Subject: Magnetizing fixture for outer rotors

Hello,

We build capacitor-discharge magnetizers for makers of fan motors. We now need a radial flux magnetizing fixture with an internal head. The operator lowers an unmagnetized rotor over it, and one pulse writes twelve alternating poles into the ring's bore. We expect to sell 60 a year.

The rotor is a steel cup, 25 mm deep, with a ferrite ring 18 mm long that starts 5.5 mm below the cup's floor. The ring's bore is 52.1 to 52.3 mm and its wall 3 mm; we would like to run 4 mm walls too. The ferrite needs 800 kA/m throughout. A 19 mm shaft boss stands 30 mm down from the floor. Pushing on and pulling off take up to 300 N. One pole must lie on the bench's dowel line within 1 degree.

Our magnetizer discharges 1,500 microfarad at up to 800 V, in one direction, every 20 s. It reads the fixture's identity, winding temperature, a separate overheating trip, and the flux as the rotor comes off; that last pair must stay below 2 V during the pulse. Its lines are two 10 mm2 pulse leads, a 10 mm2 earth and two 6 mm water hoses in a 36 mm conduit, plus a 5.2 mm signal cable. The water is inhibited, 1 litre a minute, 4 bar at most.

The bench has four M6 threads at 125 x 235 mm and two 8 mm dowels 235 mm apart, 30 mm off the middle. Below its pads there is room 180 wide, 220 long and 75 mm deep, open at the front, where the lines leave. Without them the fixture should stay under 4 kg. We need IP30, live parts reachable only with a tool, and any leak kept off them and visible outside.

Aim for a works cost of 1,500 euros, with at most 1,500 euros of dedicated tooling in all. You have a general machine shop with a winding and resin bench, and the usual suppliers of cut, stamped, cast and moulded parts, coatings and circuit boards.

Regards

## Design

**What one pulse asks**

The bank holds ½ × 1,500 µF × 800² = 480 J, so one shot in 20 s is 24 W on average. With a loop of about 4 µH, the half-wave lasts π√(LC) = 0.24 ms. I estimate a peak of 12 kA, to be measured.

Twelve poles on a 52 mm head give a pitch of 13.6 mm. Slots of 4.2 mm leave pole faces of 9.4 mm, 69% of the pitch. The ring fixes the core's length at 18 mm and its start 5.5 mm below the head's top.

**Twelve poles from one wire**

Twelve separate coils would need eleven series joints inside the head, each carrying 12 kA. One continuous wire, laid as a wave up one slot and down the next, needs none. Four laps in the same direction would add up to 48 kA-turns round the axis and magnetize the rotor's boss lengthwise. I therefore lay the wave twice round and twice back: every slot still carries 48 kA, and the current round the axis cancels.

The wire is 1.7 mm enamelled copper, two abreast in the slot. Its 2.27 mm2 see 12,000 / 2.27 = 5,300 A/mm2 at the peak. That is high, but the pair leaves only 0.8 mm of the slot's width for enamel, slot coating and resin.

**Steel for a fifth of a millisecond**

A solid core would carry so short a pulse only in its skin, so the core is 36 sheets of 0.5 mm electrical steel, bonded without welds across them. A punching tool would use up the tooling budget for some 2,200 sheets a year. Laser cutting needs no tool. The ring of steel under the slots is 3.3 mm deep, more than half of the tooth's narrowest 5.8 mm, because each tooth's flux splits to two neighbours. The two end packs have 1 mm radii where the wire bends over them, and epoxy powder, not drawn, lines the slots.

**Heat goes down; water stays below**

The rotor's boss needs a 20 mm bore in the head. The hub between that bore and the core is 3.95 mm thick, too thin for a 4.5 mm water passage. So the hub conducts. If 15 W arise in the head, the drop over 20 mm of hub is 15 × 0.02 / (167 × 0.000297) = 6 K in aluminium; in stainless steel it would be over 60 K.

Hub and flange are one milled piece of 6061, hard anodised but left bare at the earth points and under the core. Two 4.5 mm legs drilled through the rear ports meet in a V under the hub. A squared-off passage would need a cross hole and a plug. At 1 litre a minute the water runs at about 1 m/s.

**Wet behind, live in front**

Water joints at the front would shorten the hoses but put a leak into the live bay. I put them on the flange's rear face, behind a partition, with a 1.5 mm sump that leads out under the rear panel. From there a milled PVC tray under the box, whose trough falls by 3 mm, takes drips to the front.

The winding's ends drop through the flange and a 17 mm glass-epoxy plate onto two copper bars, 13 mm apart. This plate is screwed on from above into blind threads, so no earthed screw comes out on the live side. The bars repel each other with about 40 N at the peak (2×10⁻⁷ × 12,000² / 0.025 × 0.035 m); pockets in the plate hold them. The main earth is bolted to the head support, and links bond both plates to it.

**A box that hangs in the bench**

The top plate, 160 x 250 mm, reaches over the pads at both ends; the box below is 160 x 200 mm and 65 mm deep. The head hangs from this plate. With 300 N in the middle of 235 mm, the narrow strip beside the head's opening takes 74% of the load, as the head sits 30 mm off the middle. It sees 0.74 × 300 × 235 / 4 / (23.25 × 10² / 6) = 34 MPa, or some 70 at the hole's edge.

Both plates are 10 mm aluminium; in steel they would add about 3.4 kg. A moulded box breaks the tooling limit, and a folded metal one needs its walls earthed. Routed laminate panels in four equal milled posts need neither. A post turned over suits the next corner.

**Landing and lifting the rotor**

A turned stainless cap takes the cup's floor. It is non-magnetic, because a magnetic rim would offer the flux a path from pole to pole. Its rim is 51.7 mm, 0.15 mm inside the pole faces, so it can't catch the ring. The cap's spigot ends 0.5 mm above the hub, so its six M1.6 screws squeeze the core.

A push goes through cap, core and hub shoulder into four M5 screws, 75 N each. A pull loads the core's bond with 300 / (π × 28 × 16.5) = 0.2 MPa. If the cap screws took it all, they would see 300 / (6 × 1.27) = 39 MPa. A key sets the core's angle on the hub, and two pins set the head on the plate.

**Signals**

One open turn at the slot roots links all poles for the flux reading. The board clamps its pulse voltage before the cable. An NTC bead on the end turns gives the temperature, and a separate PTC bead trips at 100 C. A memory on the board identifies the fixture.

**Bought in**

Conduit and gland with their fittings, push-in water fittings, thermistors, key, pins, lugs, standoffs, signs and all screws are catalogue parts.

**Order of assembly**

1. Bond key, end pack, stack and end pack onto the hub.
2. Lay the sense winding and beads, screw on the terminal plate, lay the pulse winding and wind glass bands over its end turns.
3. Pot under vacuum, face, and grind resin and poles together to 52 mm. Fit cap, pins, water fittings, bars and lugs.
4. Screw the head to the top plate; add board, posts and front panel, then the lines and their cleat.
5. Slide in the other panels and the partition, earth the bottom plate and close. Screw the tray under it.

**Check against the brief**

The model that follows doesn't have the hoses' outer tubes and the closed partition asked for here yet; both hold up its release.

- Twelve poles, ring bore 52.1 to 52.3: met cold; 0.1 to 0.3 mm clearance on diameter. Not shown warm: at 100 C the steel alone grows by 52 × 12×10⁻⁶ × 80 = 0.05 mm, so the resin's growth and the grinding tolerance have to be worked out before release.
- Boss 19 x 30: met; bore 20, 35 deep. Cup 25 deep: met; its rim stops 37 − 10 − 25 = 2 mm above the plate.
- 800 kA/m in a 3 mm ring: to be tested; I estimate 1,600 at the pole centres and about 900 at the back between them.
- The same in a 4 mm ring: missed; an estimated 760 at the back, 5% short. More needs a higher current than the bank gives at 800 V, in a wire already loaded high, so I ask the buyer whether 760 there will do.
- 300 N both ways: met; the plate's 70 MPa stay under the fatigue strength of 6061-T6, about 97, and the cap screws' 39 under the 210 at which the weakest A2 class yields.
- Pole angle: met; the key's play allows 0.2 degrees either way and the head pins' 0.02, of the 1 degree allowed.
- 800 V every 20 s: to be tested. I expect the copper to warm some 22 K a shot. At about 760 V the current density falls to 5,000 A/mm2, the better setting for long life with 3 mm rings, if a test at that voltage confirms 800 kA/m at their back, where I estimate 855; a 4 mm ring would get only some 720 kA/m at the back.
- Identity, temperature, trip and flux reading: to be tested with the magnetizer. Flux pair below 2 V: to be tested; the clamp is meant to hold 1 V.
- Water at 4 bar: to be tested for leaks.
- Bench holes and room: met; the bolt holes lie at 125 x 235 mm, the dowel holes 235 mm apart and 30 mm off the middle. Of the 180 x 220 x 75 mm below the pads the box takes 160 x 200 x 65 mm, the tray under it 140 x 218 x 8 mm, and only the two line entries stand out of the open front.
- Under 4 kg: met by calculation, about 3.55 kg.
- IP30: to be tested. The drain under the rear panel is 1.5 mm high, and 2 mm if the panel is pushed up; a 2 mm sump would then open to 2.5 mm, which can let the 2.5 mm probe in. At 110 x 1.5 mm it still passes 1 litre a minute at 0.1 m/s.
- Live parts only with a tool: met. The cover screws need a special key; the head's four screws take a plain hexagon key.
- Leaks: missed for a burst hose, because both hoses pass through the live bay. Each needs a watertight outer tube, sealed at the conduit's far end and open behind the partition, whose gaps round tubes and flange and under its foot, where the sump passes, must be closed against water; the tubes' room in conduit, cleat and partition has to be worked out. Drips from the joints should run through the sump and out at the rear; the bench hides them there, so the tray in the 10 mm under the box leads them to its open front. Whether they and a burst hose's water take this way and show is to be tested.
- Cost and tooling: not costed; parts, hours and the casting sleeve have to be priced against the two limits of 1,500 euros before release. Laser-cut sheets, routed panels, equal posts and one bus bar for both sides serve them.

Two limits remain: the field is too weak for rare-earth magnets, and a failed winding means a new head, because it is cast in.

design.py (build123d, millimetres) builds the pieces and their assembly, and ends with product, the parts list, where each made piece names the folder of its shop programs. Its other words: joins: how the copies of a body hold; after: joints that move first; flexible: thin and springy; cables: drawn only; order: each copy with the way it comes from, and how far; along: threaded on before the wire is fixed; in_place: wound, tied or threaded where it sits; carries: the load of its use; yearly: how many are made in a year; spec: the ratings, loads, sizes and flows of such a product; harnesses: wires and cables with their ends, holds and runs, cut to length. Part 1 of 2:

FILE: design.py
"""Twelve-pole radial flux magnetizing fixture for ferrite outer rotors: an internal head on a water-cooled support."""
from math import cos, radians, sin, tan

from build123d import *


UP = (Align.CENTER, Align.CENTER, Align.MIN)
DOWN = (Align.CENTER, Align.CENTER, Align.MAX)
FLIP = Rot(180, 0, 0)
ABOVE, BELOW, AHEAD, BEHIND, LEFT = [0, 0, 1], [0, 0, -1], [0, -1, 0], [0, 1, 0], [-1, 0, 0]
G18 = 9.73  # G1/8 pipe thread, ISO 228
PITCH = {1.6: 0.35, 3: 0.5, 4: 0.7, 5: 0.8, 6: 1, G18: 0.907}
TAP_DRILL = {1.6: 1.25, 3: 2.5, 4: 3.3, 5: 4.2, 6: 5, G18: 8.8}
CLEAR = {1.6: 1.8, 3: 3.2, 4: 4.5, 5: 5.5, 6: 6.6}


def corners(x, y, about=(0, 0)):
    return [(about[0] + i * x, about[1] + j * y) for i, j in ((-1, -1), (1, -1), (1, 1), (-1, 1))]


def polar(r, angle):
    return r * cos(radians(angle)), r * sin(radians(angle))


# Housing
WIDTH, TOP_L, BASE_L, PLATE_T, WALL_H, TRAY_T = 160, 250, 200, 10, 55, 8
FLOOR = TRAY_T + PLATE_T  # inside the housing; heights count from the drip tray's underside
CEILING, TOP, MID = FLOOR + WALL_H, FLOOR + WALL_H + PLATE_T, FLOOR + WALL_H / 2
TOP_CORNER, BASE_R, EDGE = 12.5, 12, 0.4
HEAD_X, OPENING_D = 30, 53.5
MOUNT_Y, DOWEL_D = 117.5, 8
MOUNT_HOLES = corners(62.5, MOUNT_Y)  # for M6 bolts, ISO 273
DOWEL_HOLES = [(HEAD_X, -MOUNT_Y), (HEAD_X, MOUNT_Y)]  # H7, for ISO 2338 pins, in line with the head
COVER_X, COVER_Y, COVER_BORE, COVER_SINK = 70.5, 89, 10.5, 4
COVER_SCREWS = corners(COVER_X, COVER_Y)
HEAD_SCREW_AT, HEAD_SINK_D, HEAD_SCREW_SUNK = 27.5, 11.6, 0.2
HEAD_SCREWS = corners(HEAD_SCREW_AT, HEAD_SCREW_AT, (HEAD_X, 0))
POST_W, POST_L, POST_THREAD = 17, 20, 12
GROOVE, PLAY = 3, 0.5  # panel grooves in the posts; the play takes the sheets' tolerance
END_T, RECESS, SIDE_T, SIDE_LIP = 4, 9, 6, 3
END_W = WIDTH - 2 * (POST_W - GROOVE) - PLAY
SIDE_L = BASE_L - 2 * (POST_L - GROOVE) - PLAY
PANEL_H, END_Y = WALL_H - PLAY, BASE_L / 2 - RECESS
BLIND = 7.8  # thread depth inside the plates
EARTH_TOP, EARTH_BASE = (-4, 57), (-62, 62)
# A partition parts the water joints at the rear from all that is live; a sump leads leaks out under the rear panel
PARTITION_Y, PARTITION_L, NOTCH_R = 31, WIDTH - 2 * (SIDE_T - GROOVE) - PLAY, 2.5
SUMP_W, SUMP_Y, SUMP_DEPTH, SUMP_R = 110, 24, 1.5, 10  # with the panel's play the drain stays below the 2.5 of the IP30 probe
# A tray in the 10 of room under the box leads the drips on to the bench's open front
TRAY_W, TRAY_L, TRAY_RIM = 140, 218, 2.5
TROUGH_W, TROUGH_REAR, TROUGH_FRONT = 120, 3, 6  # width, and depth at either end
TRAY_SCREWS, TRAY_BORE, TRAY_SINK = corners(65, 75), 6.4, 4
SIGN_T, BAN_D, BAN_AT, WARNING_R, WARNING_AT = 0.2, 65, (-35.5, 37), 38.5, (-48, -49.5)

# Head; heights count from the top plate's underside
POLES, HEAD_D, HEAD_H, BORE_D = 12, 52, 37, 20  # takes a rotor with a bore of 52.1 to 52.3
POLE_PITCH = 360 / POLES
CORE_Z, LAYER_H, CORE_BORE, SHEET = 13.5, 6, 28, 0.5
CORE_H = 3 * LAYER_H
SLOT_W, SLOT_ROOT, TOOTH_R = 4.2, 17.3, 1
CAST_D, RUN_OUT = HEAD_D + 0.4, 4  # core and resin before grinding; a collar of that size stays at the foot
KEY_W, KEY_L, KEY_SUNK, KEY_PLAY, KEYWAY_DEPTH = 3, 16, 1.8, 0.1, 1.4  # DIN 6885 A; it sets the poles' angle
CAP_D, CAP_RIM, CAP_H, CAP_MOUTH, CAP_CONE = HEAD_D - 0.3, 1.5, 6.5, 28, 2.5  # the rim stays inside the pole faces
POTTING_H, POTTING_EDGE = HEAD_H - CAP_RIM - 0.1, 0.25
CAP_BOSS = HEAD_H - CORE_Z - CORE_H
CAP_SCREWS, CAP_BORE, CAP_SINK = [polar(12.2, 60 * i) for i in range(6)], 3.2, 4
HUB_D, SHOULDER_D, CAP_THREAD = CORE_BORE - 0.1, 32, 4
HUB_H = HEAD_H - CAP_H - 0.5  # short of the cap, so that the cap squeezes the core
BOSS_D, KEY_R, KEY_Z = SHOULDER_D - 0.4, HUB_D / 2 - KEY_SUNK, HUB_H - KEY_L

# Windings: mean radius, radial build, width in the slot, height of the end turns
PULSE_R, PULSE_BUILD, PULSE_W, PULSE_END = 22, 5, 3.7, 2.4
PULSE_TURNS, PULSE_WIRE, BAND_T = 4, 1.7, 0.8
SENSE_R, SENSE_BUILD, SENSE_W, SENSE_END = 18, 0.8, 0.8, 1.6
SENSE_TURNS, SENSE_WIRE, SENSE_LEAD = 1, 0.4, 0.6  # the pulse induces up to 190 V in this turn, which the board clamps
BAR_Y, TAIL_X, SENSE_TOOTH = 12.5, 19, -120  # 13 of creepage between the bus bars
PULSE_TAILS, SENSE_TAILS = [(TAIL_X, s * BAR_Y) for s in (-1, 1)], [(-12, -20), (-6, -20)]
CRANK_LOW, CRANK_HIGH, CRANK_R = 2, 8.5, 3
PROBES_AT = [polar(PULSE_R, tooth) for tooth in (-90, -60)]  # the NTC that is read, and the PTC that trips
PROBE_D, PROBE_L, PROBE_LEAD, PROBE_REACH = 2.4, 5, 1.8, 22
PIN_D, PIN_L, PIN_OUT, PIN_CUP = 1.5, 18, 8, 3  # solder pins of the sense winding

# Head support, which is also the cooling block
FLANGE_L, FLANGE_W, FLANGE_T, FLANGE_R, BORE_FLOOR = 80, 70, 16, 2, 2
TAIL_HOLE = 6
LEAD_HOLES = [(TAIL_HOLE, PULSE_TAILS), (3.3, SENSE_TAILS + PROBES_AT)]
CHANNEL_W, CHANNEL_H, CHANNEL_Y, CHANNEL_R, SENSOR_Z = 34, 8, -16, 3, -12.5  # leads the sensors' wires out at the front
WATER_X, PORT_DEPTH, FITTING_H = 11, 11, 19
LEG_D, LEG_ANGLE, LEG_DEPTH = 4.5, 16, 47  # drilled through the ports, the two legs meet under the hub and need no plug
LEG_X = WATER_X + 6 * tan(radians(LEG_ANGLE))
REAR_FACE = Pos(0, FLANGE_W / 2, -FLANGE_T / 2) * Rot(X=-90)
PORTS = [REAR_FACE * Pos(s * WATER_X, 0) for s in (-1, 1)]
LEGS = [REAR_FACE * Pos(s * LEG_X, 0) * Rot(Y=s * LEG_ANGLE) for s in (-1, 1)]
DECK_SCREWS, DECK_BORE, DECK_SINK = corners(34, 19), 8, 6
HEAD_PINS, HEAD_PIN_D, HEAD_PIN_L, HEAD_PIN_OUT, HEAD_PIN_FIT = [(-35, -8), (35, -8)], 4, 12, 5, 0.02
HEAD_PIN_SEAT = HEAD_PIN_D - HEAD_PIN_FIT  # P7, a press fit for the ISO 2338 m6 pins
EARTH_X, MAIN_EARTH_Y, MAIN_THREAD = 34, 10, 13
FLANGE_EARTHS = [REAR_FACE * Pos(s * EARTH_X, 0) * Rot(Z=turn) for s, turn in ((-1, 180), (1, 90))]
MAIN_EARTH = Pos(-FLANGE_L / 2, MAIN_EARTH_Y, -FLANGE_T / 2) * Rot(0, -90, -110)

# Terminal plate (the deck under the support) and the bus bars in its pockets; x counts from the head's axis
DECK_W, DECK_T, DECK_THREAD, DECK_SCREW_L = 61, 17, 9.4, 18
DECK_Y, DECK_Z = (DECK_W - FLANGE_W) / 2, CEILING - FLANGE_T - DECK_T
BAR_L, BAR_W, BAR_T, BAR_X = 35, 12, 8, -12
POCKET_DEPTH, POCKET_R, POCKET_W = 4, 2.5, BAR_W + 0.2
POCKET_L, BAR_Z = BAR_L + 2 * POCKET_R, DECK_Z + POCKET_DEPTH - BAR_T
TAIL_LUG_X, BAR_SCREW_X, LUG_X = 0, -10.5, -22.5
BARS, BAR_SCREWS = ([(x, s * BAR_Y) for s in (-1, 1)] for x in (BAR_X, BAR_SCREW_X))
LUG_T, LUG_REACH, LUG_TUBE, LUG_TURN = 2, 20.5, 6.8, {-1: 180, 1: 210}  # lugs for 10 mm2
RING_T, RING_REACH, RING_TUBE, RING_GRIP = 1.6, 14, 4.2, 5  # lugs for 2.5 mm2
TUBE_LIFT = 0.1

# Cable entries and the recognition board
CONDUIT_X, CONDUIT_D, CONDUIT_ROOT, RIB_PITCH, RIBS = -36, 36, 32.6, 6, 16
ENTRY_THREAD, ENTRY_D, ENTRY_L, ENTRY_SEAT = 40, 46, 35, 12
GLAND_X, GLAND_THREAD, GLAND_L, CABLE_D, PANEL_FIT = 11, 12, 37, 5.2, 0.3
CLEAT_L, CLEAT_W, CLEAT_H, CLEAT_BASE_H, CLEAT_SCREW = 62, 16, 12, 30, 25.5
CLEAT_X, CLEAT_Y, CLEAT_Z = -39, -48, CEILING - CLEAT_BASE_H
CLEAT_GROOVES = {"return": (-16.5, 5.6), "flow": (-8, 5.6), "pair": (4.5, 13), "earth": (17, 6)}  # x and bore; each squeezes its line
CLEAT_SCREWS = [(CLEAT_X + s * CLEAT_SCREW, CLEAT_Y) for s in (-1, 1)]
NOTCHES = [(HEAD_X, FLANGE_L + 2, FLANGE_T + 1), (-51, 18, 13)]  # x, width, depth: flange and hoses in the partition
BOARD_L, BOARD_W, BOARD_T, BOARD_AT, STANDOFF_H = 60, 32, 1.6, (37, -63), 8
BOARD_HOLE = (26, 12)
STANDOFFS = corners(*BOARD_HOLE, BOARD_AT)

# Ratings and materials
# For ferrite only, which needs 800 kA/m: a ring of 3 in its steel cup gets 1600 kA/m at the pole centres, 900 at its back off centre.
VOLTS, RMS_AMPS = 800, 32  # 1500 uF give 12 kA for 0.2 ms in a loop of 4 uH, once in 20 s
SIGNALS = {"SCREEN": "black", "GND": "blue", "+5V": "red", "SCL": "yellow", "SDA": "green", "TEMP": "grey", "TRIP": "pink"}
FLUX = {"SCREEN": "black", "FLUX_A": "white", "FLUX_B": "brown"}
ALUMINIUM, CORE_STEEL, A2 = "aluminium 6061-T6", "electrical steel M400-50A", "stainless steel 304"


def tapped(d, depth):
    """The room of a blind tapped hole, from z = 0 downward."""
    with BuildPart(mode=Mode.PRIVATE) as hole:
        Cylinder(d / 2, depth, align=DOWN)
        Cylinder(TAP_DRILL[d] / 2, depth + 1.6 * PITCH[d], align=DOWN)
    return hole.part


def make_top_plate():
    with BuildPart() as plate:
        with BuildSketch() as outline:
            Rectangle(WIDTH, TOP_L)
            chamfer(outline.vertices(), TOP_CORNER)
        extrude(amount=PLATE_T)
        chamfer(plate.edges().filter_by(Plane.XY), EDGE)
        with Locations((0, 0, PLATE_T)):
            with Locations((HEAD_X, 0)):
                Hole(OPENING_D / 2)
            with Locations(HEAD_SCREWS):
                CounterSinkHole(CLEAR[5] / 2, HEAD_SINK_D / 2, counter_sink_angle=90)
            with Locations(MOUNT_HOLES):
                Hole(CLEAR[6] / 2)
            with Locations(DOWEL_HOLES):
                Hole(DOWEL_D / 2)
            with Locations(COVER_SCREWS):
                CounterBoreHole(CLEAR[5] / 2, COVER_BORE / 2, COVER_SINK)
        with Locations((HEAD_X, 0)), Locations(HEAD_PINS):
            Cylinder((HEAD_PIN_D + HEAD_PIN_FIT) / 2, HEAD_PIN_OUT + 1, align=UP, mode=Mode.SUBTRACT)
            Cylinder(HEAD_PIN_D / 2 - 0.1, BLIND, align=UP, mode=Mode.SUBTRACT)
        for d, places in ((3, STANDOFFS), (4, [EARTH_TOP, *CLEAT_SCREWS])):
            hole = FLIP * tapped(d, BLIND)
            with Locations(places):
                add(hole, mode=Mode.SUBTRACT)
    return plate.part


def make_bottom_plate():
    with BuildPart() as plate:
        with BuildSketch():
            RectangleRounded(WIDTH, BASE_L, BASE_R)
        extrude(amount=PLATE_T)
        chamfer(plate.edges().filter_by(Plane.XY), EDGE)
        with Locations(FLIP), Locations(COVER_SCREWS):
            CounterBoreHole(CLEAR[5] / 2, COVER_BORE / 2, COVER_SINK)
        add(Pos(*EARTH_BASE, PLATE_T) * tapped(4, BLIND), mode=Mode.SUBTRACT)
        add([Pos(*p, 0) * FLIP * tapped(3, BLIND) for p in TRAY_SCREWS], mode=Mode.SUBTRACT)
        with BuildSketch(Plane.XY.offset(PLATE_T)), Locations((0, SUMP_Y)):
            RectangleRounded(SUMP_W, BASE_L, SUMP_R, align=(Align.CENTER, Align.MIN))
        extrude(amount=-SUMP_DEPTH, mode=Mode.SUBTRACT)
    return plate.part


def make_drip_tray():
    """Top face on z = 0, against the bottom plate; the trough falls toward its open front end."""
    rear = TRAY_L / 2 - TRAY_RIM
    with BuildPart() as tray:
        Box(TRAY_W, TRAY_L, TRAY_T, align=DOWN)
        with Locations(Pos(Z=-TRAY_T) * FLIP), Locations(TRAY_SCREWS):
            CounterBoreHole(CLEAR[3] / 2, TRAY_BORE / 2, TRAY_SINK)
        with BuildSketch(Plane.YZ):
            Polygon((-TRAY_L / 2, -TROUGH_FRONT), (rear, -TROUGH_REAR), (rear, 0), (-TRAY_L / 2, 0), align=None)
        extrude(amount=TROUGH_W / 2, both=True, mode=Mode.SUBTRACT)
    return tray.part


def make_post():
    """The housing's corner lies on the z axis, the post toward -x and -y of it."""
    with BuildPart() as post:
        with BuildSketch() as section:
            Rectangle(POST_W, POST_L, align=Align.MAX)
            fillet(section.vertices().sort_by_distance((0, 0, 0))[0], BASE_R)
            with Locations((GROOVE - POST_W, -RECESS)):
                Rectangle(GROOVE, END_T + PLAY, align=Align.MAX, mode=Mode.SUBTRACT)
            with Locations((-SIDE_LIP, GROOVE - POST_L)):
                Rectangle(SIDE_T - SIDE_LIP + PLAY, GROOVE, align=Align.MAX, mode=Mode.SUBTRACT)
        extrude(amount=WALL_H / 2, both=True)
        hole = Pos(Z=WALL_H / 2) * tapped(5, POST_THREAD)
        with Locations((COVER_X - WIDTH / 2, COVER_Y - BASE_L / 2)):
            add([hole, FLIP * hole], mode=Mode.SUBTRACT)
    return post.part


def make_side_panel():
    """Outer face on z = 0; a rebate at each end leaves a tongue for the post, and a groove inside takes the partition."""
    with BuildPart() as panel:
        Box(SIDE_L, PANEL_H, SIDE_T, align=DOWN)
        with GridLocations(SIDE_L - GROOVE, 0, 2, 1):
            Box(GROOVE, PANEL_H, SIDE_LIP, align=DOWN, mode=Mode.SUBTRACT)
        with Locations((PARTITION_Y, 0, -SIDE_T)):
            Box(END_T + PLAY, PANEL_H, GROOVE, align=UP, mode=Mode.SUBTRACT)
    return panel.part


def make_partition():
    with BuildPart() as panel:
        with BuildSketch():
            Rectangle(PARTITION_L, PANEL_H)
            for x, width, depth in NOTCHES:
                with Locations((x, WALL_H / 2)):
                    RectangleRounded(width, 2 * depth, NOTCH_R, mode=Mode.SUBTRACT)
        extrude(amount=END_T / 2, both=True)
    return panel.part


def make_rear_panel():
    with BuildPart() as panel:
        Box(END_W, PANEL_H, END_T, align=DOWN)
    return panel.part


def make_front_panel():
    with BuildPart() as panel:
        Box(END_W, PANEL_H, END_T, align=DOWN)
        for x, thread in ((CONDUIT_X, ENTRY_THREAD), (GLAND_X, GLAND_THREAD)):
            with Locations((x, 0)):
                Hole((thread + PANEL_FIT) / 2)  # M40 and M12 entries, EN 60423
    return panel.part


def channel():
    """The room of the sensor channel in the flange's underside."""
    with BuildPart(mode=Mode.PRIVATE) as room:
        with BuildSketch(Plane.XY.offset(-FLANGE_T)) as outline:
            with Locations((0, CHANNEL_Y)):
                Rectangle(CHANNEL_W, FLANGE_W / 2 + CHANNEL_Y, align=(Align.CENTER, Align.MAX))
            fillet(outline.vertices().group_by(Axis.Y)[-1], CHANNEL_R)
        extrude(amount=CHANNEL_H)
    return room.part


def make_head_support():
    """Flange with a V-shaped water passage, and the hub that carries the core and leads its heat down."""
    with BuildPart() as support:
        with BuildSketch():
            RectangleRounded(FLANGE_L, FLANGE_W, FLANGE_R)
        extrude(amount=-FLANGE_T)
        with Locations(DECK_SCREWS):
            CounterBoreHole(CLEAR[4] / 2, DECK_BORE / 2, DECK_SINK)
        Cylinder(SHOULDER_D / 2, CORE_Z, align=UP)
        Cylinder(HUB_D / 2, HUB_H, align=UP)
        with Locations((0, 0, BORE_FLOOR)):
            Cylinder(BORE_D / 2, HUB_H, align=UP, mode=Mode.SUBTRACT)
        chamfer(support.edges().group_by(Axis.Z)[-1], EDGE)
        with BuildSketch(Plane.XZ.offset(-KEY_R)), Locations((0, HUB_H)):
            SlotOverall(2 * KEY_L, KEY_W, rotation=90)
        extrude(amount=-KEY_W, mode=Mode.SUBTRACT)
        for d, places in LEAD_HOLES + [(5, corners(HEAD_SCREW_AT, HEAD_SCREW_AT)), (HEAD_PIN_SEAT, HEAD_PINS)]:
            with Locations(places):
                Hole(d / 2)
        add(channel(), mode=Mode.SUBTRACT)
        add([Pos(*p, HUB_H) * tapped(1.6, CAP_THREAD) for p in CAP_SCREWS], mode=Mode.SUBTRACT)
        add([MAIN_EARTH * tapped(6, MAIN_THREAD), *[place * tapped(4, BLIND) for place in FLANGE_EARTHS]], mode=Mode.SUBTRACT)
        add([place * tapped(G18, PORT_DEPTH) for place in PORTS], mode=Mode.SUBTRACT)
        with Locations(LEGS):
            Cylinder(LEG_D / 2, LEG_DEPTH, align=DOWN, mode=Mode.SUBTRACT)
            with Locations((0, 0, -LEG_DEPTH)):
                Cone(0, LEG_D / 2, 0.3 * LEG_D, align=DOWN, mode=Mode.SUBTRACT)
    return support.part


def make_core_stack(d=HEAD_D):
    """Twelve bonded sheets of 0.5, with one open slot for each pole, and a keyway under one tooth."""
    with BuildPart() as core:
        with BuildSketch():
            Circle(d / 2)
            Circle(CORE_BORE / 2, mode=Mode.SUBTRACT)
            with PolarLocations(SLOT_ROOT + HEAD_D / 4, POLES, POLE_PITCH / 2):
                SlotOverall(HEAD_D / 2, SLOT_W, mode=Mode.SUBTRACT)
            with Locations((0, CORE_BORE / 2)):
                Rectangle(KEY_W + KEY_PLAY, 2 * KEYWAY_DEPTH, mode=Mode.SUBTRACT)
        extrude(amount=LAYER_H)
    return core.part


def make_core_end_plate(d=HEAD_D):
    """A pack of the same sheets; the slots' edges are rounded where the wire bends."""
    with BuildPart() as core:
        add(make_core_stack(d))
        rim = core.faces().sort_by(Axis.Z)[-1].outer_wire().edges()
        fillet([e for e in rim if e.geom_type == GeomType.LINE or e.radius < SLOT_W], TOOTH_R)
    return core.part


def ring(inner, outer, z, height):
    with BuildPart(mode=Mode.PRIVATE) as tube, Locations((0, 0, z)):
        Cylinder(outer, height, align=UP)
        Hole(inner)
    return tube.part


def tooth_room(r, build, width, z, height):
    """What a winding leaves free round the tooth on the x axis."""
    with BuildPart(mode=Mode.PRIVATE) as rooms:
        add(ring(r - build, r + build, z, height))
        with PolarLocations(r, POLES, POLE_PITCH / 2):
            Box(3 * build, width, HEAD_H, align=UP, mode=Mode.SUBTRACT)
    return rooms.solids().sort_by(Axis.X)[-1]


def wire(d, *points):
    """A round wire that starts downward and bends at each point."""
    with BuildPart(mode=Mode.PRIVATE) as lead:
        with BuildLine():
            FilletPolyline(*points, radius=CRANK_R)
        with BuildSketch(Plane(origin=points[0])):
            Circle(d / 2)
        sweep()
    return lead.part


def crank(r, angle, tail):
    """A winding's end, from its slot into its hole in the flange."""
    return [(*polar(r, angle), CORE_Z), (*polar(r, angle), CRANK_HIGH), (*tail, CRANK_LOW)]


def make_pulse_winding():
    """A wave laid twice round and twice back: four wires a slot, two over each end of each tooth, no current round the axis."""
    z = BAR_Z - RING_TUBE / 2 - TUBE_LIFT - CEILING
    window = tooth_room(PULSE_R, PULSE_BUILD, PULSE_W, CORE_Z, CORE_H)
    with BuildPart() as winding:  # the turns are drawn as the room that they fill
        add(ring(PULSE_R - PULSE_BUILD / 2, PULSE_R + PULSE_BUILD / 2, CORE_Z - PULSE_END, CORE_H + 2 * PULSE_END))
        fillet(winding.edges().filter_by(GeomType.CIRCLE).group_by(SortBy.RADIUS)[0], PULSE_WIRE / 2)
        with PolarLocations(0, POLES):
            add(window, mode=Mode.SUBTRACT)
        with Locations(PROBES):  # the beads nest between the two wires of an end turn
            Sphere(PROBE_D / 2, mode=Mode.SUBTRACT)
        for side, (x, y) in zip((-1, 1), PULSE_TAILS):
            add(wire(PULSE_WIRE, *crank(PULSE_R, side * POLE_PITCH / 2, (x, y)), (x, y, z), (TAIL_LUG_X + RING_REACH - RING_GRIP, y, z)))
    return winding.part


def make_sense_winding():
    """One wave through all twelve slots, open at the tooth between its ends."""
    window = tooth_room(SENSE_R, SENSE_BUILD, SENSE_W, CORE_Z, CORE_H + SENSE_END)
    with BuildPart() as winding:
        add(ring(SENSE_R - SENSE_BUILD / 2, SENSE_R + SENSE_BUILD / 2, CORE_Z - SENSE_END, CORE_H + 2 * SENSE_END))
        for z, start, count in ((0, 0, POLES // 2), (-SENSE_END, POLE_PITCH, POLES // 2), (-SENSE_END, 0, 1)):
            with Locations((0, 0, z)), PolarLocations(0, count, SENSE_TOOTH + start):
                add(window, mode=Mode.SUBTRACT)
        for side, tail, pin in zip((-1, 1), SENSE_TAILS, FLUX_PINS):
            add(wire(SENSE_LEAD, *crank(SENSE_R, SENSE_TOOTH + side * POLE_PITCH / 2, tail), (*tail, SENSOR_Z), (pin * Pos(Z=PIN_CUP)).position))
    return winding.part


def make_band():
    """Glass roving, wound tight round the end turns against their bursting force."""
    return ring(PULSE_R + PULSE_BUILD / 2, PULSE_R + PULSE_BUILD / 2 + BAND_T, 0, PULSE_END)


def make_cap():
    """Top face on z = 0. The boss bears on the core, the spigot centres in its bore."""
    with BuildPart() as cap:
        Cylinder(CAP_D / 2, CAP_RIM, align=DOWN)
        chamfer(cap.edges().group_by(Axis.Z)[-1], EDGE)
        Cylinder(BOSS_D / 2, CAP_BOSS, align=DOWN)
        Cylinder(HUB_D / 2, CAP_H, align=DOWN)
        Hole(BORE_D / 2)
        Cone(BORE_D / 2, CAP_MOUTH / 2, CAP_CONE, align=DOWN, mode=Mode.SUBTRACT)
        with Locations(CAP_SCREWS):
            CounterBoreHole(CLEAR[1.6] / 2, CAP_BORE / 2, CAP_SINK)
    return cap.part


def make_thermistor():
    """The bead's tip is centred on the origin; its sleeved leads are drawn until they have left the resin."""
    drop = SENSOR_Z - CORE_Z + PULSE_END
    with BuildPart() as probe:
        Sphere(PROBE_D / 2)
        Cylinder(PROBE_D / 2, PROBE_L - PROBE_D / 2, align=DOWN)
        add(wire(PROBE_LEAD, (0, 0, -PROBE_D), (0, 0, drop), (0, -PROBE_REACH, drop)))
    return probe.part


def make_flux_pin():
    with BuildPart() as pin:
        Cylinder(PIN_D / 2, PIN_L, align=UP)
        Cylinder(SENSE_LEAD / 2, PIN_CUP, align=UP, mode=Mode.SUBTRACT)
    return pin.part


END_PLATES = [Pos(Z=CORE_Z + LAYER_H) * Rot(Y=180), Pos(Z=CORE_Z + 2 * LAYER_H)]
STACK, CAP, BANDS = Pos(Z=CORE_Z + LAYER_H), Pos(Z=HEAD_H), [Pos(Z=CORE_Z - PULSE_END), Pos(Z=CORE_Z + CORE_H)]
PROBES = [Pos(*p, CORE_Z - PULSE_END) for p in PROBES_AT]
FLUX_PINS = [Pos(x, PIN_L - PIN_OUT - FLANGE_W / 2, SENSOR_Z) * Rot(X=90) for x, _ in SENSE_TAILS]


def potted_pieces(d=HEAD_D):
    """What the resin is cast round."""
    plate, band, probe, pin = make_core_end_plate(d), make_band(), make_thermistor(), make_flux_pin()
    pairs = {"plate": (END_PLATES, plate), "band": (BANDS, band), "probe": (PROBES, probe), "pin": (FLUX_PINS, pin)}
    return {"support": make_head_support(), "stack": STACK * make_core_stack(d),
            **{f"{name}_{n}": place * piece for name, (places, piece) in pairs.items() for n, place in enumerate(places, 1)},
            "pulse_winding": make_pulse_winding(), "sense_winding": make_sense_winding()}


def make_potting(d=HEAD_D, height=POTTING_H):
    """Resin flush with the pole faces; it fills the sensor channel, and seals the pulse wire through flange and terminal plate."""
    with BuildPart() as potting:
        Cylinder(d / 2, height, align=UP)
        chamfer(potting.edges().sort_by(Axis.Z)[-1], POTTING_EDGE)
        Cylinder(CAST_D / 2, RUN_OUT, align=UP)
        Hole(SHOULDER_D / 2)
        for hole, places in LEAD_HOLES:
            with Locations(places):
                Cylinder(hole / 2, FLANGE_T, align=DOWN)
        with Locations(PULSE_TAILS):
            Cylinder(TAIL_HOLE / 2, FLANGE_T + DECK_T, align=DOWN)
        add(channel())
        for insert in potted_pieces(d).values():
            add(insert, mode=Mode.SUBTRACT)
    return potting.part


def make_terminal_plate():
    """It is screwed on from above, so that no earthed metal lies on its live side."""
    hole = tapped(4, DECK_THREAD)
    with BuildPart() as plate:
        with BuildSketch(), Locations((0, DECK_Y)):
            RectangleRounded(FLANGE_L, DECK_W, FLANGE_R)
        extrude(amount=DECK_T)
        with BuildSketch(), Locations(BARS):
            RectangleRounded(POCKET_L, POCKET_W, POCKET_R)
        extrude(amount=POCKET_DEPTH, mode=Mode.SUBTRACT)
        with Locations(PULSE_TAILS):
            Hole(TAIL_HOLE / 2)
        add([Pos(*p, DECK_T) * hole for p in DECK_SCREWS], mode=Mode.SUBTRACT)
        add([Pos(*p, POCKET_DEPTH) * FLIP * hole for p in BAR_SCREWS], mode=Mode.SUBTRACT)
    return plate.part


BAR_HOLES = {6: (LUG_X - BAR_X, 0), 4: (TAIL_LUG_X - BAR_X, 0), CLEAR[4]: (BAR_SCREW_X - BAR_X, 0)}


def make_bus_bar():
    with BuildPart() as bar:
        Box(BAR_L, BAR_W, BAR_T)
        for d, place in BAR_HOLES.items():
            with Locations(place):
                Hole(d / 2)
    return bar.part


def make_cleat(height=CLEAT_H):
    """One half of the clamp that holds pulse leads, earth and hoses against pull."""
    with BuildPart() as cleat:
        Box(CLEAT_L, CLEAT_W, height, align=DOWN)
        for x, d in CLEAT_GROOVES.values():
            with Locations((x, 0)):
                Cylinder(d / 2, CLEAT_W, rotation=(90, 0, 0), mode=Mode.SUBTRACT)
        with GridLocations(2 * CLEAT_SCREW, 0, 2, 1):
            Hole(CLEAR[4] / 2)
    return cleat.part


def make_board():
    with BuildPart() as board:
        Box(BOARD_L, BOARD_W, BOARD_T, align=UP)
        with Locations(corners(*BOARD_HOLE)):
            Hole(CLEAR[3] / 2)
    return board.part


# Bought parts

def make_conduit():
    root, crest, land, wall = CONDUIT_ROOT / 2, CONDUIT_D / 2, 0.6, 1
    with BuildPart() as conduit:
        with BuildSketch(Plane.XZ):
            with BuildLine():
                for inset in (0, wall):
                    r = root - inset
                    for z in range(0, RIBS * RIB_PITCH, RIB_PITCH):
                        Line((r, z), (r, z + land))
                        ThreePointArc((r, z + land), (crest - inset, z + RIB_PITCH / 2), (r, z + RIB_PITCH - land))
                        Line((r, z + RIB_PITCH - land), (r, z + RIB_PITCH))
                for z in (0, RIBS * RIB_PITCH):
                    Line((root - wall, z), (root, z))
            make_face()
        revolve(axis=Axis.Z)
    return conduit.part


def make_conduit_fitting():  # body and sprung catch ring as one piece
    with BuildPart() as fitting:
        Cylinder(ENTRY_D / 2 - 0.1, ENTRY_L - 8, align=UP)
        with Locations((0, 0, ENTRY_L)):
            Cone(ENTRY_D / 2 - 0.1, 21, 8, align=DOWN)
        fillet(fitting.edges().sort_by(Axis.Z)[-1], 0.8)
        with BuildSketch():
            RegularPolygon(ENTRY_D / 2, 6, major_radius=False)
        extrude(amount=7)
        Cylinder(ENTRY_THREAD / 2, 11, align=DOWN)
        Hole(CONDUIT_ROOT / 2 - 1)
        with Locations((0, 0, ENTRY_SEAT)):
            Cylinder(CONDUIT_D / 2 + 0.1, ENTRY_L, align=UP, mode=Mode.SUBTRACT)
        with Locations((0, 0, ENTRY_L)):
            Cylinder(CONDUIT_D / 2 + 1, 4, align=DOWN, mode=Mode.SUBTRACT)
        with BuildSketch(Plane.XZ):  # the catch drops in behind the third rib
            with Locations((CONDUIT_D / 2 + 0.1, ENTRY_SEAT + 3 * RIB_PITCH - 1.4)):
                Polygon((-0.6, 0), (0, 0), (0, 2), align=None)
        revolve(axis=Axis.Z)
        with Locations((0, 0, 19)), PolarLocations(ENTRY_D / 2, 4, 45):  # release windows
            Box(3, 7, 8, mode=Mode.SUBTRACT)
    return fitting.part


def make_cable_gland():  # body, clamping seal and cap nut as one piece, closed on the cable
    with BuildPart() as gland:
        Cone(6.5, 4.2, GLAND_L, align=UP)
        fillet(gland.edges().sort_by(Axis.Z)[-1], 0.6)
        for i in range(5):  # slots of the bend guard, the last one turned across the others
            with BuildSketch(Plane.XY.offset(15 + 4 * i)):
                Circle(7)
                Circle(3.3, mode=Mode.SUBTRACT)
                Rectangle(14, 2.4, rotation=90 if i == 4 else 0, mode=Mode.SUBTRACT)
            extrude(amount=1.6, mode=Mode.SUBTRACT)
        with BuildSketch(Plane.XY, Plane.XY.offset(5.5)):
            RegularPolygon(7.5, 6, major_radius=False)
        extrude(amount=4.5)
        Cylinder(GLAND_THREAD / 2, 8, align=DOWN)
        Hole(CABLE_D / 2)
    return gland.part


def make_lock_nut(d, flats, height):
    with BuildPart() as nut:
        with BuildSketch():
            RegularPolygon(flats / 2, 6, major_radius=False)
            Circle(d / 2, mode=Mode.SUBTRACT)
        extrude(amount=height)
    return nut.part


def make_water_fitting():
    # Body, collet and O-ring as one piece
    with BuildPart() as fitting:
        with BuildSketch():
            RegularPolygon(6.5, 6, major_radius=False)
        extrude(amount=5)
        Cylinder(5.9, FITTING_H - 2.5, align=UP)
        Cylinder(5, FITTING_H, align=UP)
        Cylinder(G18 / 2, 6, align=DOWN)
        with Locations((0, 0, FITTING_H)):
            CounterBoreHole(2.25, 3.1, 17)
    return fitting.part


def socket(flats, depth):
    """The room of a hexagon socket, from z = 0 downward."""
    with BuildPart() as room:
        with BuildSketch():
            RegularPolygon(flats / 2, 6, major_radius=False)
        extrude(amount=-depth)
    return room.part


def make_socket_screw(d, length):
    head, key = {1.6: (3, 1.5), 3: (5.5, 2.5), 4: (7, 3), 6: (10, 5)}[d]
    with BuildPart() as screw:
        Cylinder(head / 2, d, align=UP)
        chamfer(screw.edges().sort_by(Axis.Z)[-1], d / 12)
        Cylinder(d / 2, length, align=DOWN)
        add(Pos(Z=d) * socket(key, 0.55 * d), mode=Mode.SUBTRACT)
    return screw.part


def make_head_screw():
    with BuildPart() as screw:
        Cone(2.5, 5.6, 3.1, align=DOWN)
        Cylinder(2.5, 20, align=DOWN)
        add(socket(3, 2.2), mode=Mode.SUBTRACT)
    return screw.part


def make_cover_screw():
    """Button head with a six-lobe socket and a pin in it."""
    with BuildPart() as screw:
        with BuildSketch(Plane.XZ):
            with BuildLine():
                Polyline((2.7, 2.75), (0, 2.75), (0, -16), (2.5, -16), (2.5, 0), (4.75, 0), (4.75, 0.4))
                RadiusArc((4.75, 0.4), (2.7, 2.75), -4)
            make_face()
        revolve(axis=Axis.Z)
        with BuildSketch(Plane.XY.offset(2.75)):
            Circle(2.25)
            with PolarLocations(2.45, 6):
                Circle(0.85, mode=Mode.SUBTRACT)
            Circle(0.7, mode=Mode.SUBTRACT)
        extrude(amount=-1.8, mode=Mode.SUBTRACT)
    return screw.part


def make_washer(bore, outside, thickness, split=False):
    with BuildPart() as washer:
        with BuildSketch():
            Circle(outside / 2)
            Circle(bore / 2, mode=Mode.SUBTRACT)
            if split:
                Rectangle(outside, 0.4, align=(Align.MIN, Align.CENTER), mode=Mode.SUBTRACT)
        extrude(amount=thickness)
    return washer.part


def make_lug(hole, width, thickness, reach, tube, bore):
    """Crimped tube lug; the wire leaves along +x."""
    with BuildPart() as lug:
        with BuildSketch():
            Circle(width / 2)
            Rectangle(0.7 * reach, tube, align=(Align.MIN, Align.CENTER))
            Circle(hole / 2, mode=Mode.SUBTRACT)
        extrude(amount=thickness)
        with Locations(Pos(reach, 0, tube / 2 + TUBE_LIFT) * Rot(Y=90)):
            Cylinder(tube / 2, 0.45 * reach, align=DOWN)
            Cylinder(bore / 2, 0.4 * reach, align=DOWN, mode=Mode.SUBTRACT)
    return lug.part


def make_key():
    with BuildPart() as key:
        with BuildSketch():
            SlotOverall(KEY_L, KEY_W)
        extrude(amount=KEY_W)
    return key.part


def make_head_pin():
    with BuildPart() as pin:
        Cylinder(HEAD_PIN_D / 2, HEAD_PIN_L, align=UP)
        chamfer(pin.edges().filter_by(GeomType.CIRCLE), EDGE)
    return pin.part


def make_standoff():
    with BuildPart() as standoff:
        with BuildSketch():
            RegularPolygon(2.75, 6, major_radius=False)
        extrude(amount=STANDOFF_H)
        Cylinder(1.5, 6, align=DOWN)
        with Locations((0, 0, STANDOFF_H)):
            Hole(1.5, 6)
    return standoff.part


def make_ban_sign():  # both signs are adhesive films, without their print
    with BuildPart() as sign:
        Cylinder(BAN_D / 2, SIGN_T, align=UP)
    return sign.part


def make_warning_sign():
    with BuildPart() as sign:
        with BuildSketch() as outline:
            RegularPolygon(WARNING_R, 3)
            fillet(outline.vertices(), 3)
        extrude(amount=SIGN_T)
    return sign.part


# Places
HEAD = Pos(HEAD_X, 0, CEILING)
FRONT = Pos(0, -END_Y, MID) * Rot(X=90)
WASHER_4, SPRING_4, WASHER_6, SPRING_6 = 0.8, 0.9, 1.6, 1.6
POSTS = [Pos(*p, MID) * turn for p, turn in zip(corners(WIDTH / 2, BASE_L / 2), (Rot(Z=180), FLIP, Rot(), Rot(Y=180)))]
LUGS = [Pos(HEAD_X + LUG_X, s * BAR_Y, BAR_Z) * Rot(Z=turn) * FLIP for s, turn in LUG_TURN.items()]
TAIL_LUGS = [Pos(HEAD_X + TAIL_LUG_X, y, BAR_Z) * FLIP for _, y in PULSE_TAILS]
EARTHS = [*[HEAD * place for place in FLANGE_EARTHS], Pos(*EARTH_TOP, CEILING) * Rot(Z=180) * FLIP, Pos(*EARTH_BASE, FLOOR)]
BAR_SEATS = [Pos(HEAD_X + x, y, BAR_Z) * FLIP for x, y in BAR_SCREWS]
CLEAT_SEATS = [Pos(*p, CLEAT_Z - CLEAT_H) * FLIP for p in CLEAT_SCREWS]
EARTH_SEATS, TAIL_SEATS = ([place * Pos(Z=RING_T) for place in lugs] for lugs in (EARTHS, TAIL_LUGS))
M4_SEATS, ON_WASHERS = EARTH_SEATS + BAR_SEATS + TAIL_SEATS + CLEAT_SEATS, Pos(Z=WASHER_4 + SPRING_4)
M6_SEATS, ON_LUG_WASHERS = [place * Pos(Z=LUG_T) for place in (*LUGS, HEAD * MAIN_EARTH)], Pos(Z=WASHER_6 + SPRING_6)


# Entries of the product's lists

def copies(name, first, last):
    return [f"{name}-{n}" for n in range(first, last + 1)]


def put(names, way, travel):
    return {"put": [names] if isinstance(names, str) else names, "from": way, "travel": travel}


def washers(first, last, way):
    return [put(copies(name, first, last), way, 8) for name in ("Washer", "Spring washer")]


def earth_points(first, last, way):
    return [put(copies("Earth lug", first, last), way, 8), *washers(first, last, way), put(copies("Earth screw", first, last), way, 12)]


def lug_points(lugs, screws, first, last, way):
    return [put(names, way, 20) for names in (lugs, copies("Lug washer", first, last), copies("Lug spring washer", first, last), screws)]


def made(folder, material, finish):
    return {"folder": folder, "material": material, "finish": finish}


def bought(name, material, finish, *threads):
    return {"bought": name, "material": material, "finish": finish, "threads": [
        {"male": male, "d": d, "pitch": pitch, "from": [0, 0, a], "to": [0, 0, b]} for male, d, pitch, a, b in threads]}


def lug_end(on, lug, seat, size, reach, tube):
    at, out = (seat * Pos(reach, 0, tube / 2)).position, Plane(seat).x_dir
    return {"on": on, "drawn": lug, "by": f"ring {size}", "at": list(at), "out": list(out)}


def earth_end(on, n):
    return lug_end(on, f"Earth lug-{n}", EARTHS[n - 1], "M4", RING_REACH, RING_TUBE)


def flux_ends():
    pins = [list((HEAD * place * Pos(Z=PIN_L)).position) for place in FLUX_PINS]
    return {f"pin{n}": {"on": f"Flux pin-{n}", "by": "solder", "at": at, "out": AHEAD} for n, at in enumerate(pins, 1)}


def probe_end(on, x, y):
    return {"on": on, "by": "lead", "at": [HEAD_X + x, y - PROBE_REACH, CEILING + SENSOR_Z], "out": AHEAD, "row": LEFT, "pitch": 0.9}


def board_end(ref):
    return {"board": "Recognition board-1", "ref": ref, "fitted_in_place": True}


def pulse_end(n):
    return lug_end(f"Bus bar-{n}", f"Pulse lug-{n}", LUGS[n - 1], "M6", LUG_REACH, LUG_TUBE)


def in_cleat(x):
    return {"by": "Cable cleat-1", "at": [CLEAT_X + x, CLEAT_Y, CLEAT_Z], "along": AHEAD, "after": "Cable cleat-1"}


def port(n, height=0):
    return list((HEAD * PORTS[n - 1] * Pos(Z=height)).position)


def hose_end(n):
    return {"on": f"Water fitting-{n}", "by": "fitting", "at": port(n, FITTING_H), "out": BEHIND}

if __name__ == "__main__":
    post, side_panel, end_plate, bus_bar = make_post(), make_side_panel(), make_core_end_plate(), make_bus_bar()
    cover_screw, washer, spring_washer = make_cover_screw(), make_washer(4.3, 9, WASHER_4), make_washer(4.1, 7.6, SPRING_4, True)
    large_lug = make_lug(6.4, 11, LUG_T, LUG_REACH, LUG_TUBE, 4.8)
    assembly = Compound(children=[
        Pos(Z=CEILING) * make_top_plate(),  # Top plate-1
        Pos(Z=TRAY_T) * make_bottom_plate(),  # Bottom plate-1
        Pos(Z=TRAY_T) * make_drip_tray(),  # Drip tray-1
        *[place * post for place in POSTS],  # Post
        *[Pos(Z=MID) * Rot(Y=a) * Pos(X=WIDTH / 2) * Rot(0, 90, 90) * side_panel for a in (180, 0)],  # Side panel
        FRONT * make_front_panel(),  # Front panel-1
        Rot(Z=180) * FRONT * make_rear_panel(),  # Rear panel-1
        Pos(0, PARTITION_Y, MID) * Rot(X=90) * make_partition(),  # Partition-1
        HEAD * make_head_support(),  # Head support-1
        HEAD * Pos(0, KEY_R, KEY_Z + KEY_L / 2) * Rot(-90, 0, 90) * make_key(),  # Core key-1
        *[HEAD * Pos(*p, HEAD_PIN_OUT - HEAD_PIN_L) * make_head_pin() for p in HEAD_PINS],  # Head pin
        *[HEAD * place * end_plate for place in END_PLATES],  # Core end plate
        HEAD * STACK * make_core_stack(),  # Core stack-1
        HEAD * make_pulse_winding(),  # Pulse winding-1
        HEAD * make_sense_winding(),  # Sense winding-1
        *[HEAD * place * make_band() for place in BANDS],  # End band
        *[HEAD * place * make_flux_pin() for place in FLUX_PINS],  # Flux pin
        HEAD * PROBES[0] * make_thermistor(),  # Thermistor-1
        HEAD * PROBES[1] * make_thermistor(),  # Trip thermistor-1
        HEAD * CAP * make_cap(),  # Head cap-1
        HEAD * make_potting(),  # Potting-1
        Pos(HEAD_X, 0, DECK_Z) * make_terminal_plate(),  # Terminal plate-1
        *[Pos(HEAD_X + x, y, BAR_Z + BAR_T / 2) * bus_bar for x, y in BARS],  # Bus bar
        Pos(CLEAT_X, CLEAT_Y, CLEAT_Z) * FLIP * make_cleat(CLEAT_BASE_H),  # Cleat base-1
        Pos(CLEAT_X, CLEAT_Y, CLEAT_Z) * make_cleat(),  # Cable cleat-1
        Pos(*BOARD_AT, CEILING - STANDOFF_H) * FLIP * make_board(),  # Recognition board-1
        FRONT * Pos(CONDUIT_X, 0) * make_conduit_fitting(),  # Conduit fitting-1
        FRONT * Pos(CONDUIT_X, 0, ENTRY_SEAT) * make_conduit(),  # Conduit-1
        FRONT * Pos(CONDUIT_X, 0, -END_T) * FLIP * make_lock_nut(ENTRY_THREAD, 46, 5),  # Conduit nut-1
        FRONT * Pos(GLAND_X, 0) * make_cable_gland(),  # Cable gland-1
        FRONT * Pos(GLAND_X, 0, -END_T) * FLIP * make_lock_nut(GLAND_THREAD, 15, 2.8),  # Gland nut-1
        *[HEAD * place * make_water_fitting() for place in PORTS],  # Water fitting
        *[Pos(*p, TOP - COVER_SINK) * cover_screw for p in COVER_SCREWS],  # Cover screw
        *[Pos(*p, TRAY_T + COVER_SINK) * FLIP * cover_screw for p in COVER_SCREWS],  # Cover screw
        *[Pos(*p, TOP - HEAD_SCREW_SUNK) * make_head_screw() for p in HEAD_SCREWS],  # Head screw
        *[HEAD * CAP * Pos(*p, -CAP_SINK) * make_socket_screw(1.6, 6) for p in CAP_SCREWS],  # Cap screw
        *[seat * washer for seat in M4_SEATS],  # Washer
        *[seat * Pos(Z=WASHER_4) * spring_washer for seat in M4_SEATS],  # Spring washer
        *[seat * ON_WASHERS * make_socket_screw(4, 10) for seat in EARTH_SEATS],  # Earth screw
        *[seat * ON_WASHERS * make_socket_screw(4, 10) for seat in TAIL_SEATS],  # Tail screw
        *[HEAD * Pos(*p, -DECK_SINK) * make_socket_screw(4, DECK_SCREW_L) for p in DECK_SCREWS],  # Plate screw
        *[seat * ON_WASHERS * make_socket_screw(4, DECK_SCREW_L) for seat in BAR_SEATS],  # Bar screw
        *[seat * ON_WASHERS * make_socket_screw(4, 50) for seat in CLEAT_SEATS],  # Cleat screw
        *[seat * large_lug for seat in LUGS],  # Pulse lug
        HEAD * MAIN_EARTH * large_lug,  # Main earth lug-1
        *[seat * make_lug(4.3, 8, RING_T, RING_REACH, RING_TUBE, 2.8) for seat in EARTHS],  # Earth lug
        *[seat * make_lug(4.3, 8, RING_T, RING_REACH, RING_TUBE, PULSE_WIRE) for seat in TAIL_LUGS],  # Tail lug
        *[seat * make_washer(6.4, 12, WASHER_6) for seat in M6_SEATS],  # Lug washer
        *[seat * Pos(Z=WASHER_6) * make_washer(6.1, 11.8, SPRING_6, True) for seat in M6_SEATS],  # Lug spring washer
        *[seat * ON_LUG_WASHERS * make_socket_screw(6, 12) for seat in M6_SEATS[:2]],  # Lug screw
        M6_SEATS[2] * ON_LUG_WASHERS * make_socket_screw(6, 16),  # Main earth screw-1
        *[Pos(*p, CEILING) * FLIP * make_standoff() for p in STANDOFFS],  # Standoff
        *[Pos(*p, CEILING - STANDOFF_H - BOARD_T) * FLIP * make_socket_screw(3, 6) for p in STANDOFFS],  # Board screw
        *[Pos(*p, TRAY_SINK) * FLIP * make_socket_screw(3, 10) for p in TRAY_SCREWS],  # Tray screw
        Pos(*BAN_AT, TOP) * make_ban_sign(),  # Pacemaker sign-1
        Pos(*WARNING_AT, TOP) * make_warning_sign(),  # Field sign-1
    ])

product = {
    "name": "Radial flux magnetizing fixture",
    "yearly": 60,
    "pieces": {
        "Top plate": made("top_plate", ALUMINIUM, "#c2c3cd anodised aluminium"),
        "Bottom plate": made("bottom_plate", ALUMINIUM, "#9a9a9c anodised aluminium"),
        "Drip tray": made("drip_tray", "PVC", "#e2e5ec plastic"),
        "Post": made("post", ALUMINIUM, "#e2e5ec paint"),
        "Side panel": made("side_panel", "GPO-3 laminate", "#e2e5ec plastic"),
        "Front panel": made("front_panel", "G10 laminate", "black plastic"),
        "Rear panel": made("rear_panel", "G10 laminate", "black plastic"),
        "Partition": made("partition", "G10 laminate", "black plastic"),
        "Head support": made("head_support", ALUMINIUM, "#6f6b66 anodised aluminium"),
        "Core end plate": made("core_end_plate", CORE_STEEL, "steel"),
        "Core stack": made("core_stack", CORE_STEEL, "#8f8d8a steel"),
        "Pulse winding": made("pulse_winding", "copper winding", "copper"),
        "Sense winding": made("sense_winding", "copper winding", "copper"),
        "End band": made("end_band", "insulation winding", "#e6e2d0 plastic") | {"flexible": True},  # dry until it is potted
        "Head cap": made("head_cap", "stainless steel 303", "stainless steel"),
        "Potting": made("potting", "cast epoxy", "#a51c1c plastic"),
        "Terminal plate": made("terminal_plate", "G10 laminate", "#c9cfa4 plastic"),
        "Bus bar": made("bus_bar", "copper ETP", "tin"),
        "Cleat base": made("cleat_base", "G10 laminate", "#c9cfa4 plastic"),
        "Cable cleat": made("cable_cleat", "G10 laminate", "#c9cfa4 plastic"),
        "Recognition board": made("recognition_board", "FR4", "green"),
        "Thermistor": bought("NTC thermistor 10k, winding bead 2.4, insulated for 2.5 kV", "epoxy", "black plastic"),
        "Trip thermistor": bought("PTC thermistor 100 C, DIN 44081, winding bead 2.4, insulated for 2.5 kV", "epoxy", "black plastic"),
        "Flux pin": bought("solder-cup terminal pin 1.5 x 18", "brass", "tin"),
        "Core key": bought("parallel key DIN6885 A 3 x 3 x 16, steel C45", "steel C45", "bright steel"),
        "Conduit": bought("corrugated conduit 36 mm", "PA6", "#eceef4 plastic"),
        "Conduit fitting": bought("conduit fitting M40 x 1.5 for 36 mm", "PA6", "#e2e5ec plastic", (True, ENTRY_THREAD, 1.5, 0, -11)),
        "Conduit nut": bought("hex lock nut M40x1.5, 46 across flats, 5 high", "brass", "nickel", (False, ENTRY_THREAD, 1.5, 0, 5)),
        "Cable gland": bought("cable gland M12 x 1.5 with bend guard", "PA6", "#a2a4ad plastic", (True, GLAND_THREAD, 1.5, 0, -8)),
        "Gland nut": bought("hex lock nut M12x1.5, 15 across flats, 2.8 high", "brass", "nickel", (False, GLAND_THREAD, 1.5, 0, 2.8)),
        "Water fitting": bought("push-in fitting G1/8, 6 mm tube, with O-ring, 10 bar", "brass", "nickel", (True, G18, PITCH[G18], 0, -6)),
        "Cover screw": bought("button head screw M5x16, six-lobe with pin, A2", A2, "stainless steel", (True, 5, PITCH[5], 0, -16)),
        "Standoff": bought("male-female hexagon standoff M3 x 8 + 6", "brass", "brass",
                           (True, 3, PITCH[3], 0, -6), (False, 3, PITCH[3], STANDOFF_H, 2)),
        "Pulse lug": bought("bare ring terminal 10 mm2, M6", "copper, tinned", "tin"),  # without its shrink sleeve
        "Main earth lug": bought("bare ring terminal 10 mm2, M6", "copper, tinned", "tin"),
        "Tail lug": bought("bare ring terminal 2.5 mm2, M4", "copper, tinned", "tin"),
        "Earth lug": bought("bare ring terminal 2.5 mm2, M4", "copper, tinned", "tin"),
        "Lug spring washer": bought("spring lock washer M6, DIN 127 B", "spring steel", "zinc steel"),
        "Spring washer": bought("spring lock washer M4, DIN 127 B", "spring steel", "zinc steel"),
        "Pacemaker sign": bought("adhesive safety sign ISO 7010 P007", "PVC", "white plastic"),
        "Field sign": bought("adhesive safety sign ISO 7010 W006", "PVC", "#f7c00a plastic"),
        **{name: {"bought": size, "finish": "stainless steel"} for name, size in {
            "Head screw": "ISO10642 M5x20", "Cap screw": "ISO4762 M1.6x6", "Plate screw": "ISO4762 M4x18",
            "Bar screw": "ISO4762 M4x18", "Cleat screw": "ISO4762 M4x50", "Lug screw": "ISO4762 M6x12",
            "Earth screw": "ISO4762 M4x10", "Tail screw": "ISO4762 M4x10", "Main earth screw": "ISO4762 M6x16",
            "Board screw": "ISO4762 M3x6", "Tray screw": "ISO4762 M3x10", "Head pin": "ISO2338 4x12",
            "Washer": "ISO7089 M4", "Lug washer": "ISO7089 M6"}.items()},
    },
    "joins": [
        # The core's glue is a conductive epoxy, which earths the poles through the hub
        *[[core, "Head support-1", "glue"] for core in ("Core key-1", "Core end plate-1", "Core stack-1", "Core end plate-2")],
        # The windings are only tacked with varnish, until the potting holds them
        *[[winding, "Core end plate-2", "glue"] for winding in ("Pulse winding-1", "Sense winding-1")],
        *[[piece, "Pulse winding-1", "glue"] for piece in ("End band-1", "End band-2", "Thermistor-1", "Trip thermistor-1")],
        *[["Potting-1", insert, "overmould"] for insert in (
            "Head support-1", "Core end plate-1", "Core stack-1", "Core end plate-2", "Pulse winding-1", "Sense winding-1",
            "End band-1", "End band-2", "Flux pin-1", "Flux pin-2", "Thermistor-1", "Trip thermistor-1", "Terminal plate-1")],
        *[["Sense winding-1", pin, "solder"] for pin in copies("Flux pin", 1, 2)],
        *[[lug, "Pulse winding-1", "crimp"] for lug in copies("Tail lug", 1, 2)],  # and then filled with solder
        *[[pin, "Head support-1", "press"] for pin in copies("Head pin", 1, 2)],
        ["Conduit-1", "Conduit fitting-1", "snap"],
        *[[sign, "Top plate-1", "glue"] for sign in ("Pacemaker sign-1", "Field sign-1")],
        # Head, cap, plate, cover, tray and board screws and the standoffs have thread locker, which isn't listed as a join
    ],
    "order": [
        {"group": "head", "steps": [
            {"put": ["Head support-1"]},
            put("Core key-1", BEHIND, 10),
            put("Core end plate-1", ABOVE, 25), put("Core stack-1", ABOVE, 20), put("Core end plate-2", ABOVE, 15),
            {"put": ["Sense winding-1"], "in_place": "wound"}, put(copies("Flux pin", 1, 2), AHEAD, 15),
            put(["Thermistor-1", "Trip thermistor-1"], BELOW, 35),
            put("Terminal plate-1", BELOW, 10), put(copies("Plate screw", 1, 4), ABOVE, 60),
            {"put": ["Pulse winding-1"], "in_place": "wound"}, {"put": copies("End band", 1, 2), "in_place": "wound"},
            {"put": ["Potting-1"], "in_place": "poured"},  # into an open sleeve; it is faced and ground before the cap goes on
            put("Head cap-1", ABOVE, 15), put(copies("Cap screw", 1, 6), ABOVE, 15), put(copies("Head pin", 1, 2), ABOVE, 50),
            put(copies("Water fitting", 1, 2), BEHIND, 15),
            # The tails get their lugs while straight, and are then bent down onto the bars
            put(copies("Bus bar", 1, 2), BELOW, 20), put(copies("Tail lug", 1, 2), LEFT, 60),
            *washers(5, 8, BELOW), put(copies("Bar screw", 1, 2), BELOW, 25), put(copies("Tail screw", 1, 2), BELOW, 20)]},
        {"group": "front", "steps": [
            {"put": ["Front panel-1"]},
            put(["Conduit fitting-1", "Cable gland-1"], AHEAD, 20), put(["Conduit nut-1", "Gland nut-1"], BEHIND, 15),
            put("Conduit-1", AHEAD, 30)]},
        {"put": ["@head"]}, put("Top plate-1", ABOVE, 45), put(copies("Head screw", 1, 4), ABOVE, 50),
        put(copies("Standoff", 1, 4), BELOW, 15), put("Recognition board-1", BELOW, 50), put(copies("Board screw", 1, 4), BELOW, 50),
        put(copies("Post", 1, 4), BELOW, 20), put(copies("Cover screw", 1, 4), ABOVE, 25), put("@front", BELOW, 60),
        # Lugs come crimped on their wires, and the cleat's base stands on the upturned unit until screwed
        put("Cleat base-1", BELOW, 60), *earth_points(1, 2, BEHIND), *earth_points(3, 3, BELOW),
        *lug_points("Main earth lug-1", "Main earth screw-1", 3, 3, LEFT),
        *lug_points(copies("Pulse lug", 1, 2), copies("Lug screw", 1, 2), 1, 2, BELOW),
        put("Cable cleat-1", BELOW, 30), *washers(9, 10, BELOW), put(copies("Cleat screw", 1, 2), BELOW, 65),
        put(["Rear panel-1", "Side panel-1", "Side panel-2"], BELOW, 60), put("Partition-1", BELOW, 60),
        {"group": "bottom", "steps": [{"put": ["Bottom plate-1"]}, *earth_points(4, 4, ABOVE)]},
        put("@bottom", BELOW, 30), put(copies("Cover screw", 5, 8), BELOW, 25),
        put("Drip tray-1", BELOW, 20), put(copies("Tray screw", 1, 4), BELOW, 20),
        put(["Pacemaker sign-1", "Field sign-1"], ABOVE, 30),
    ],
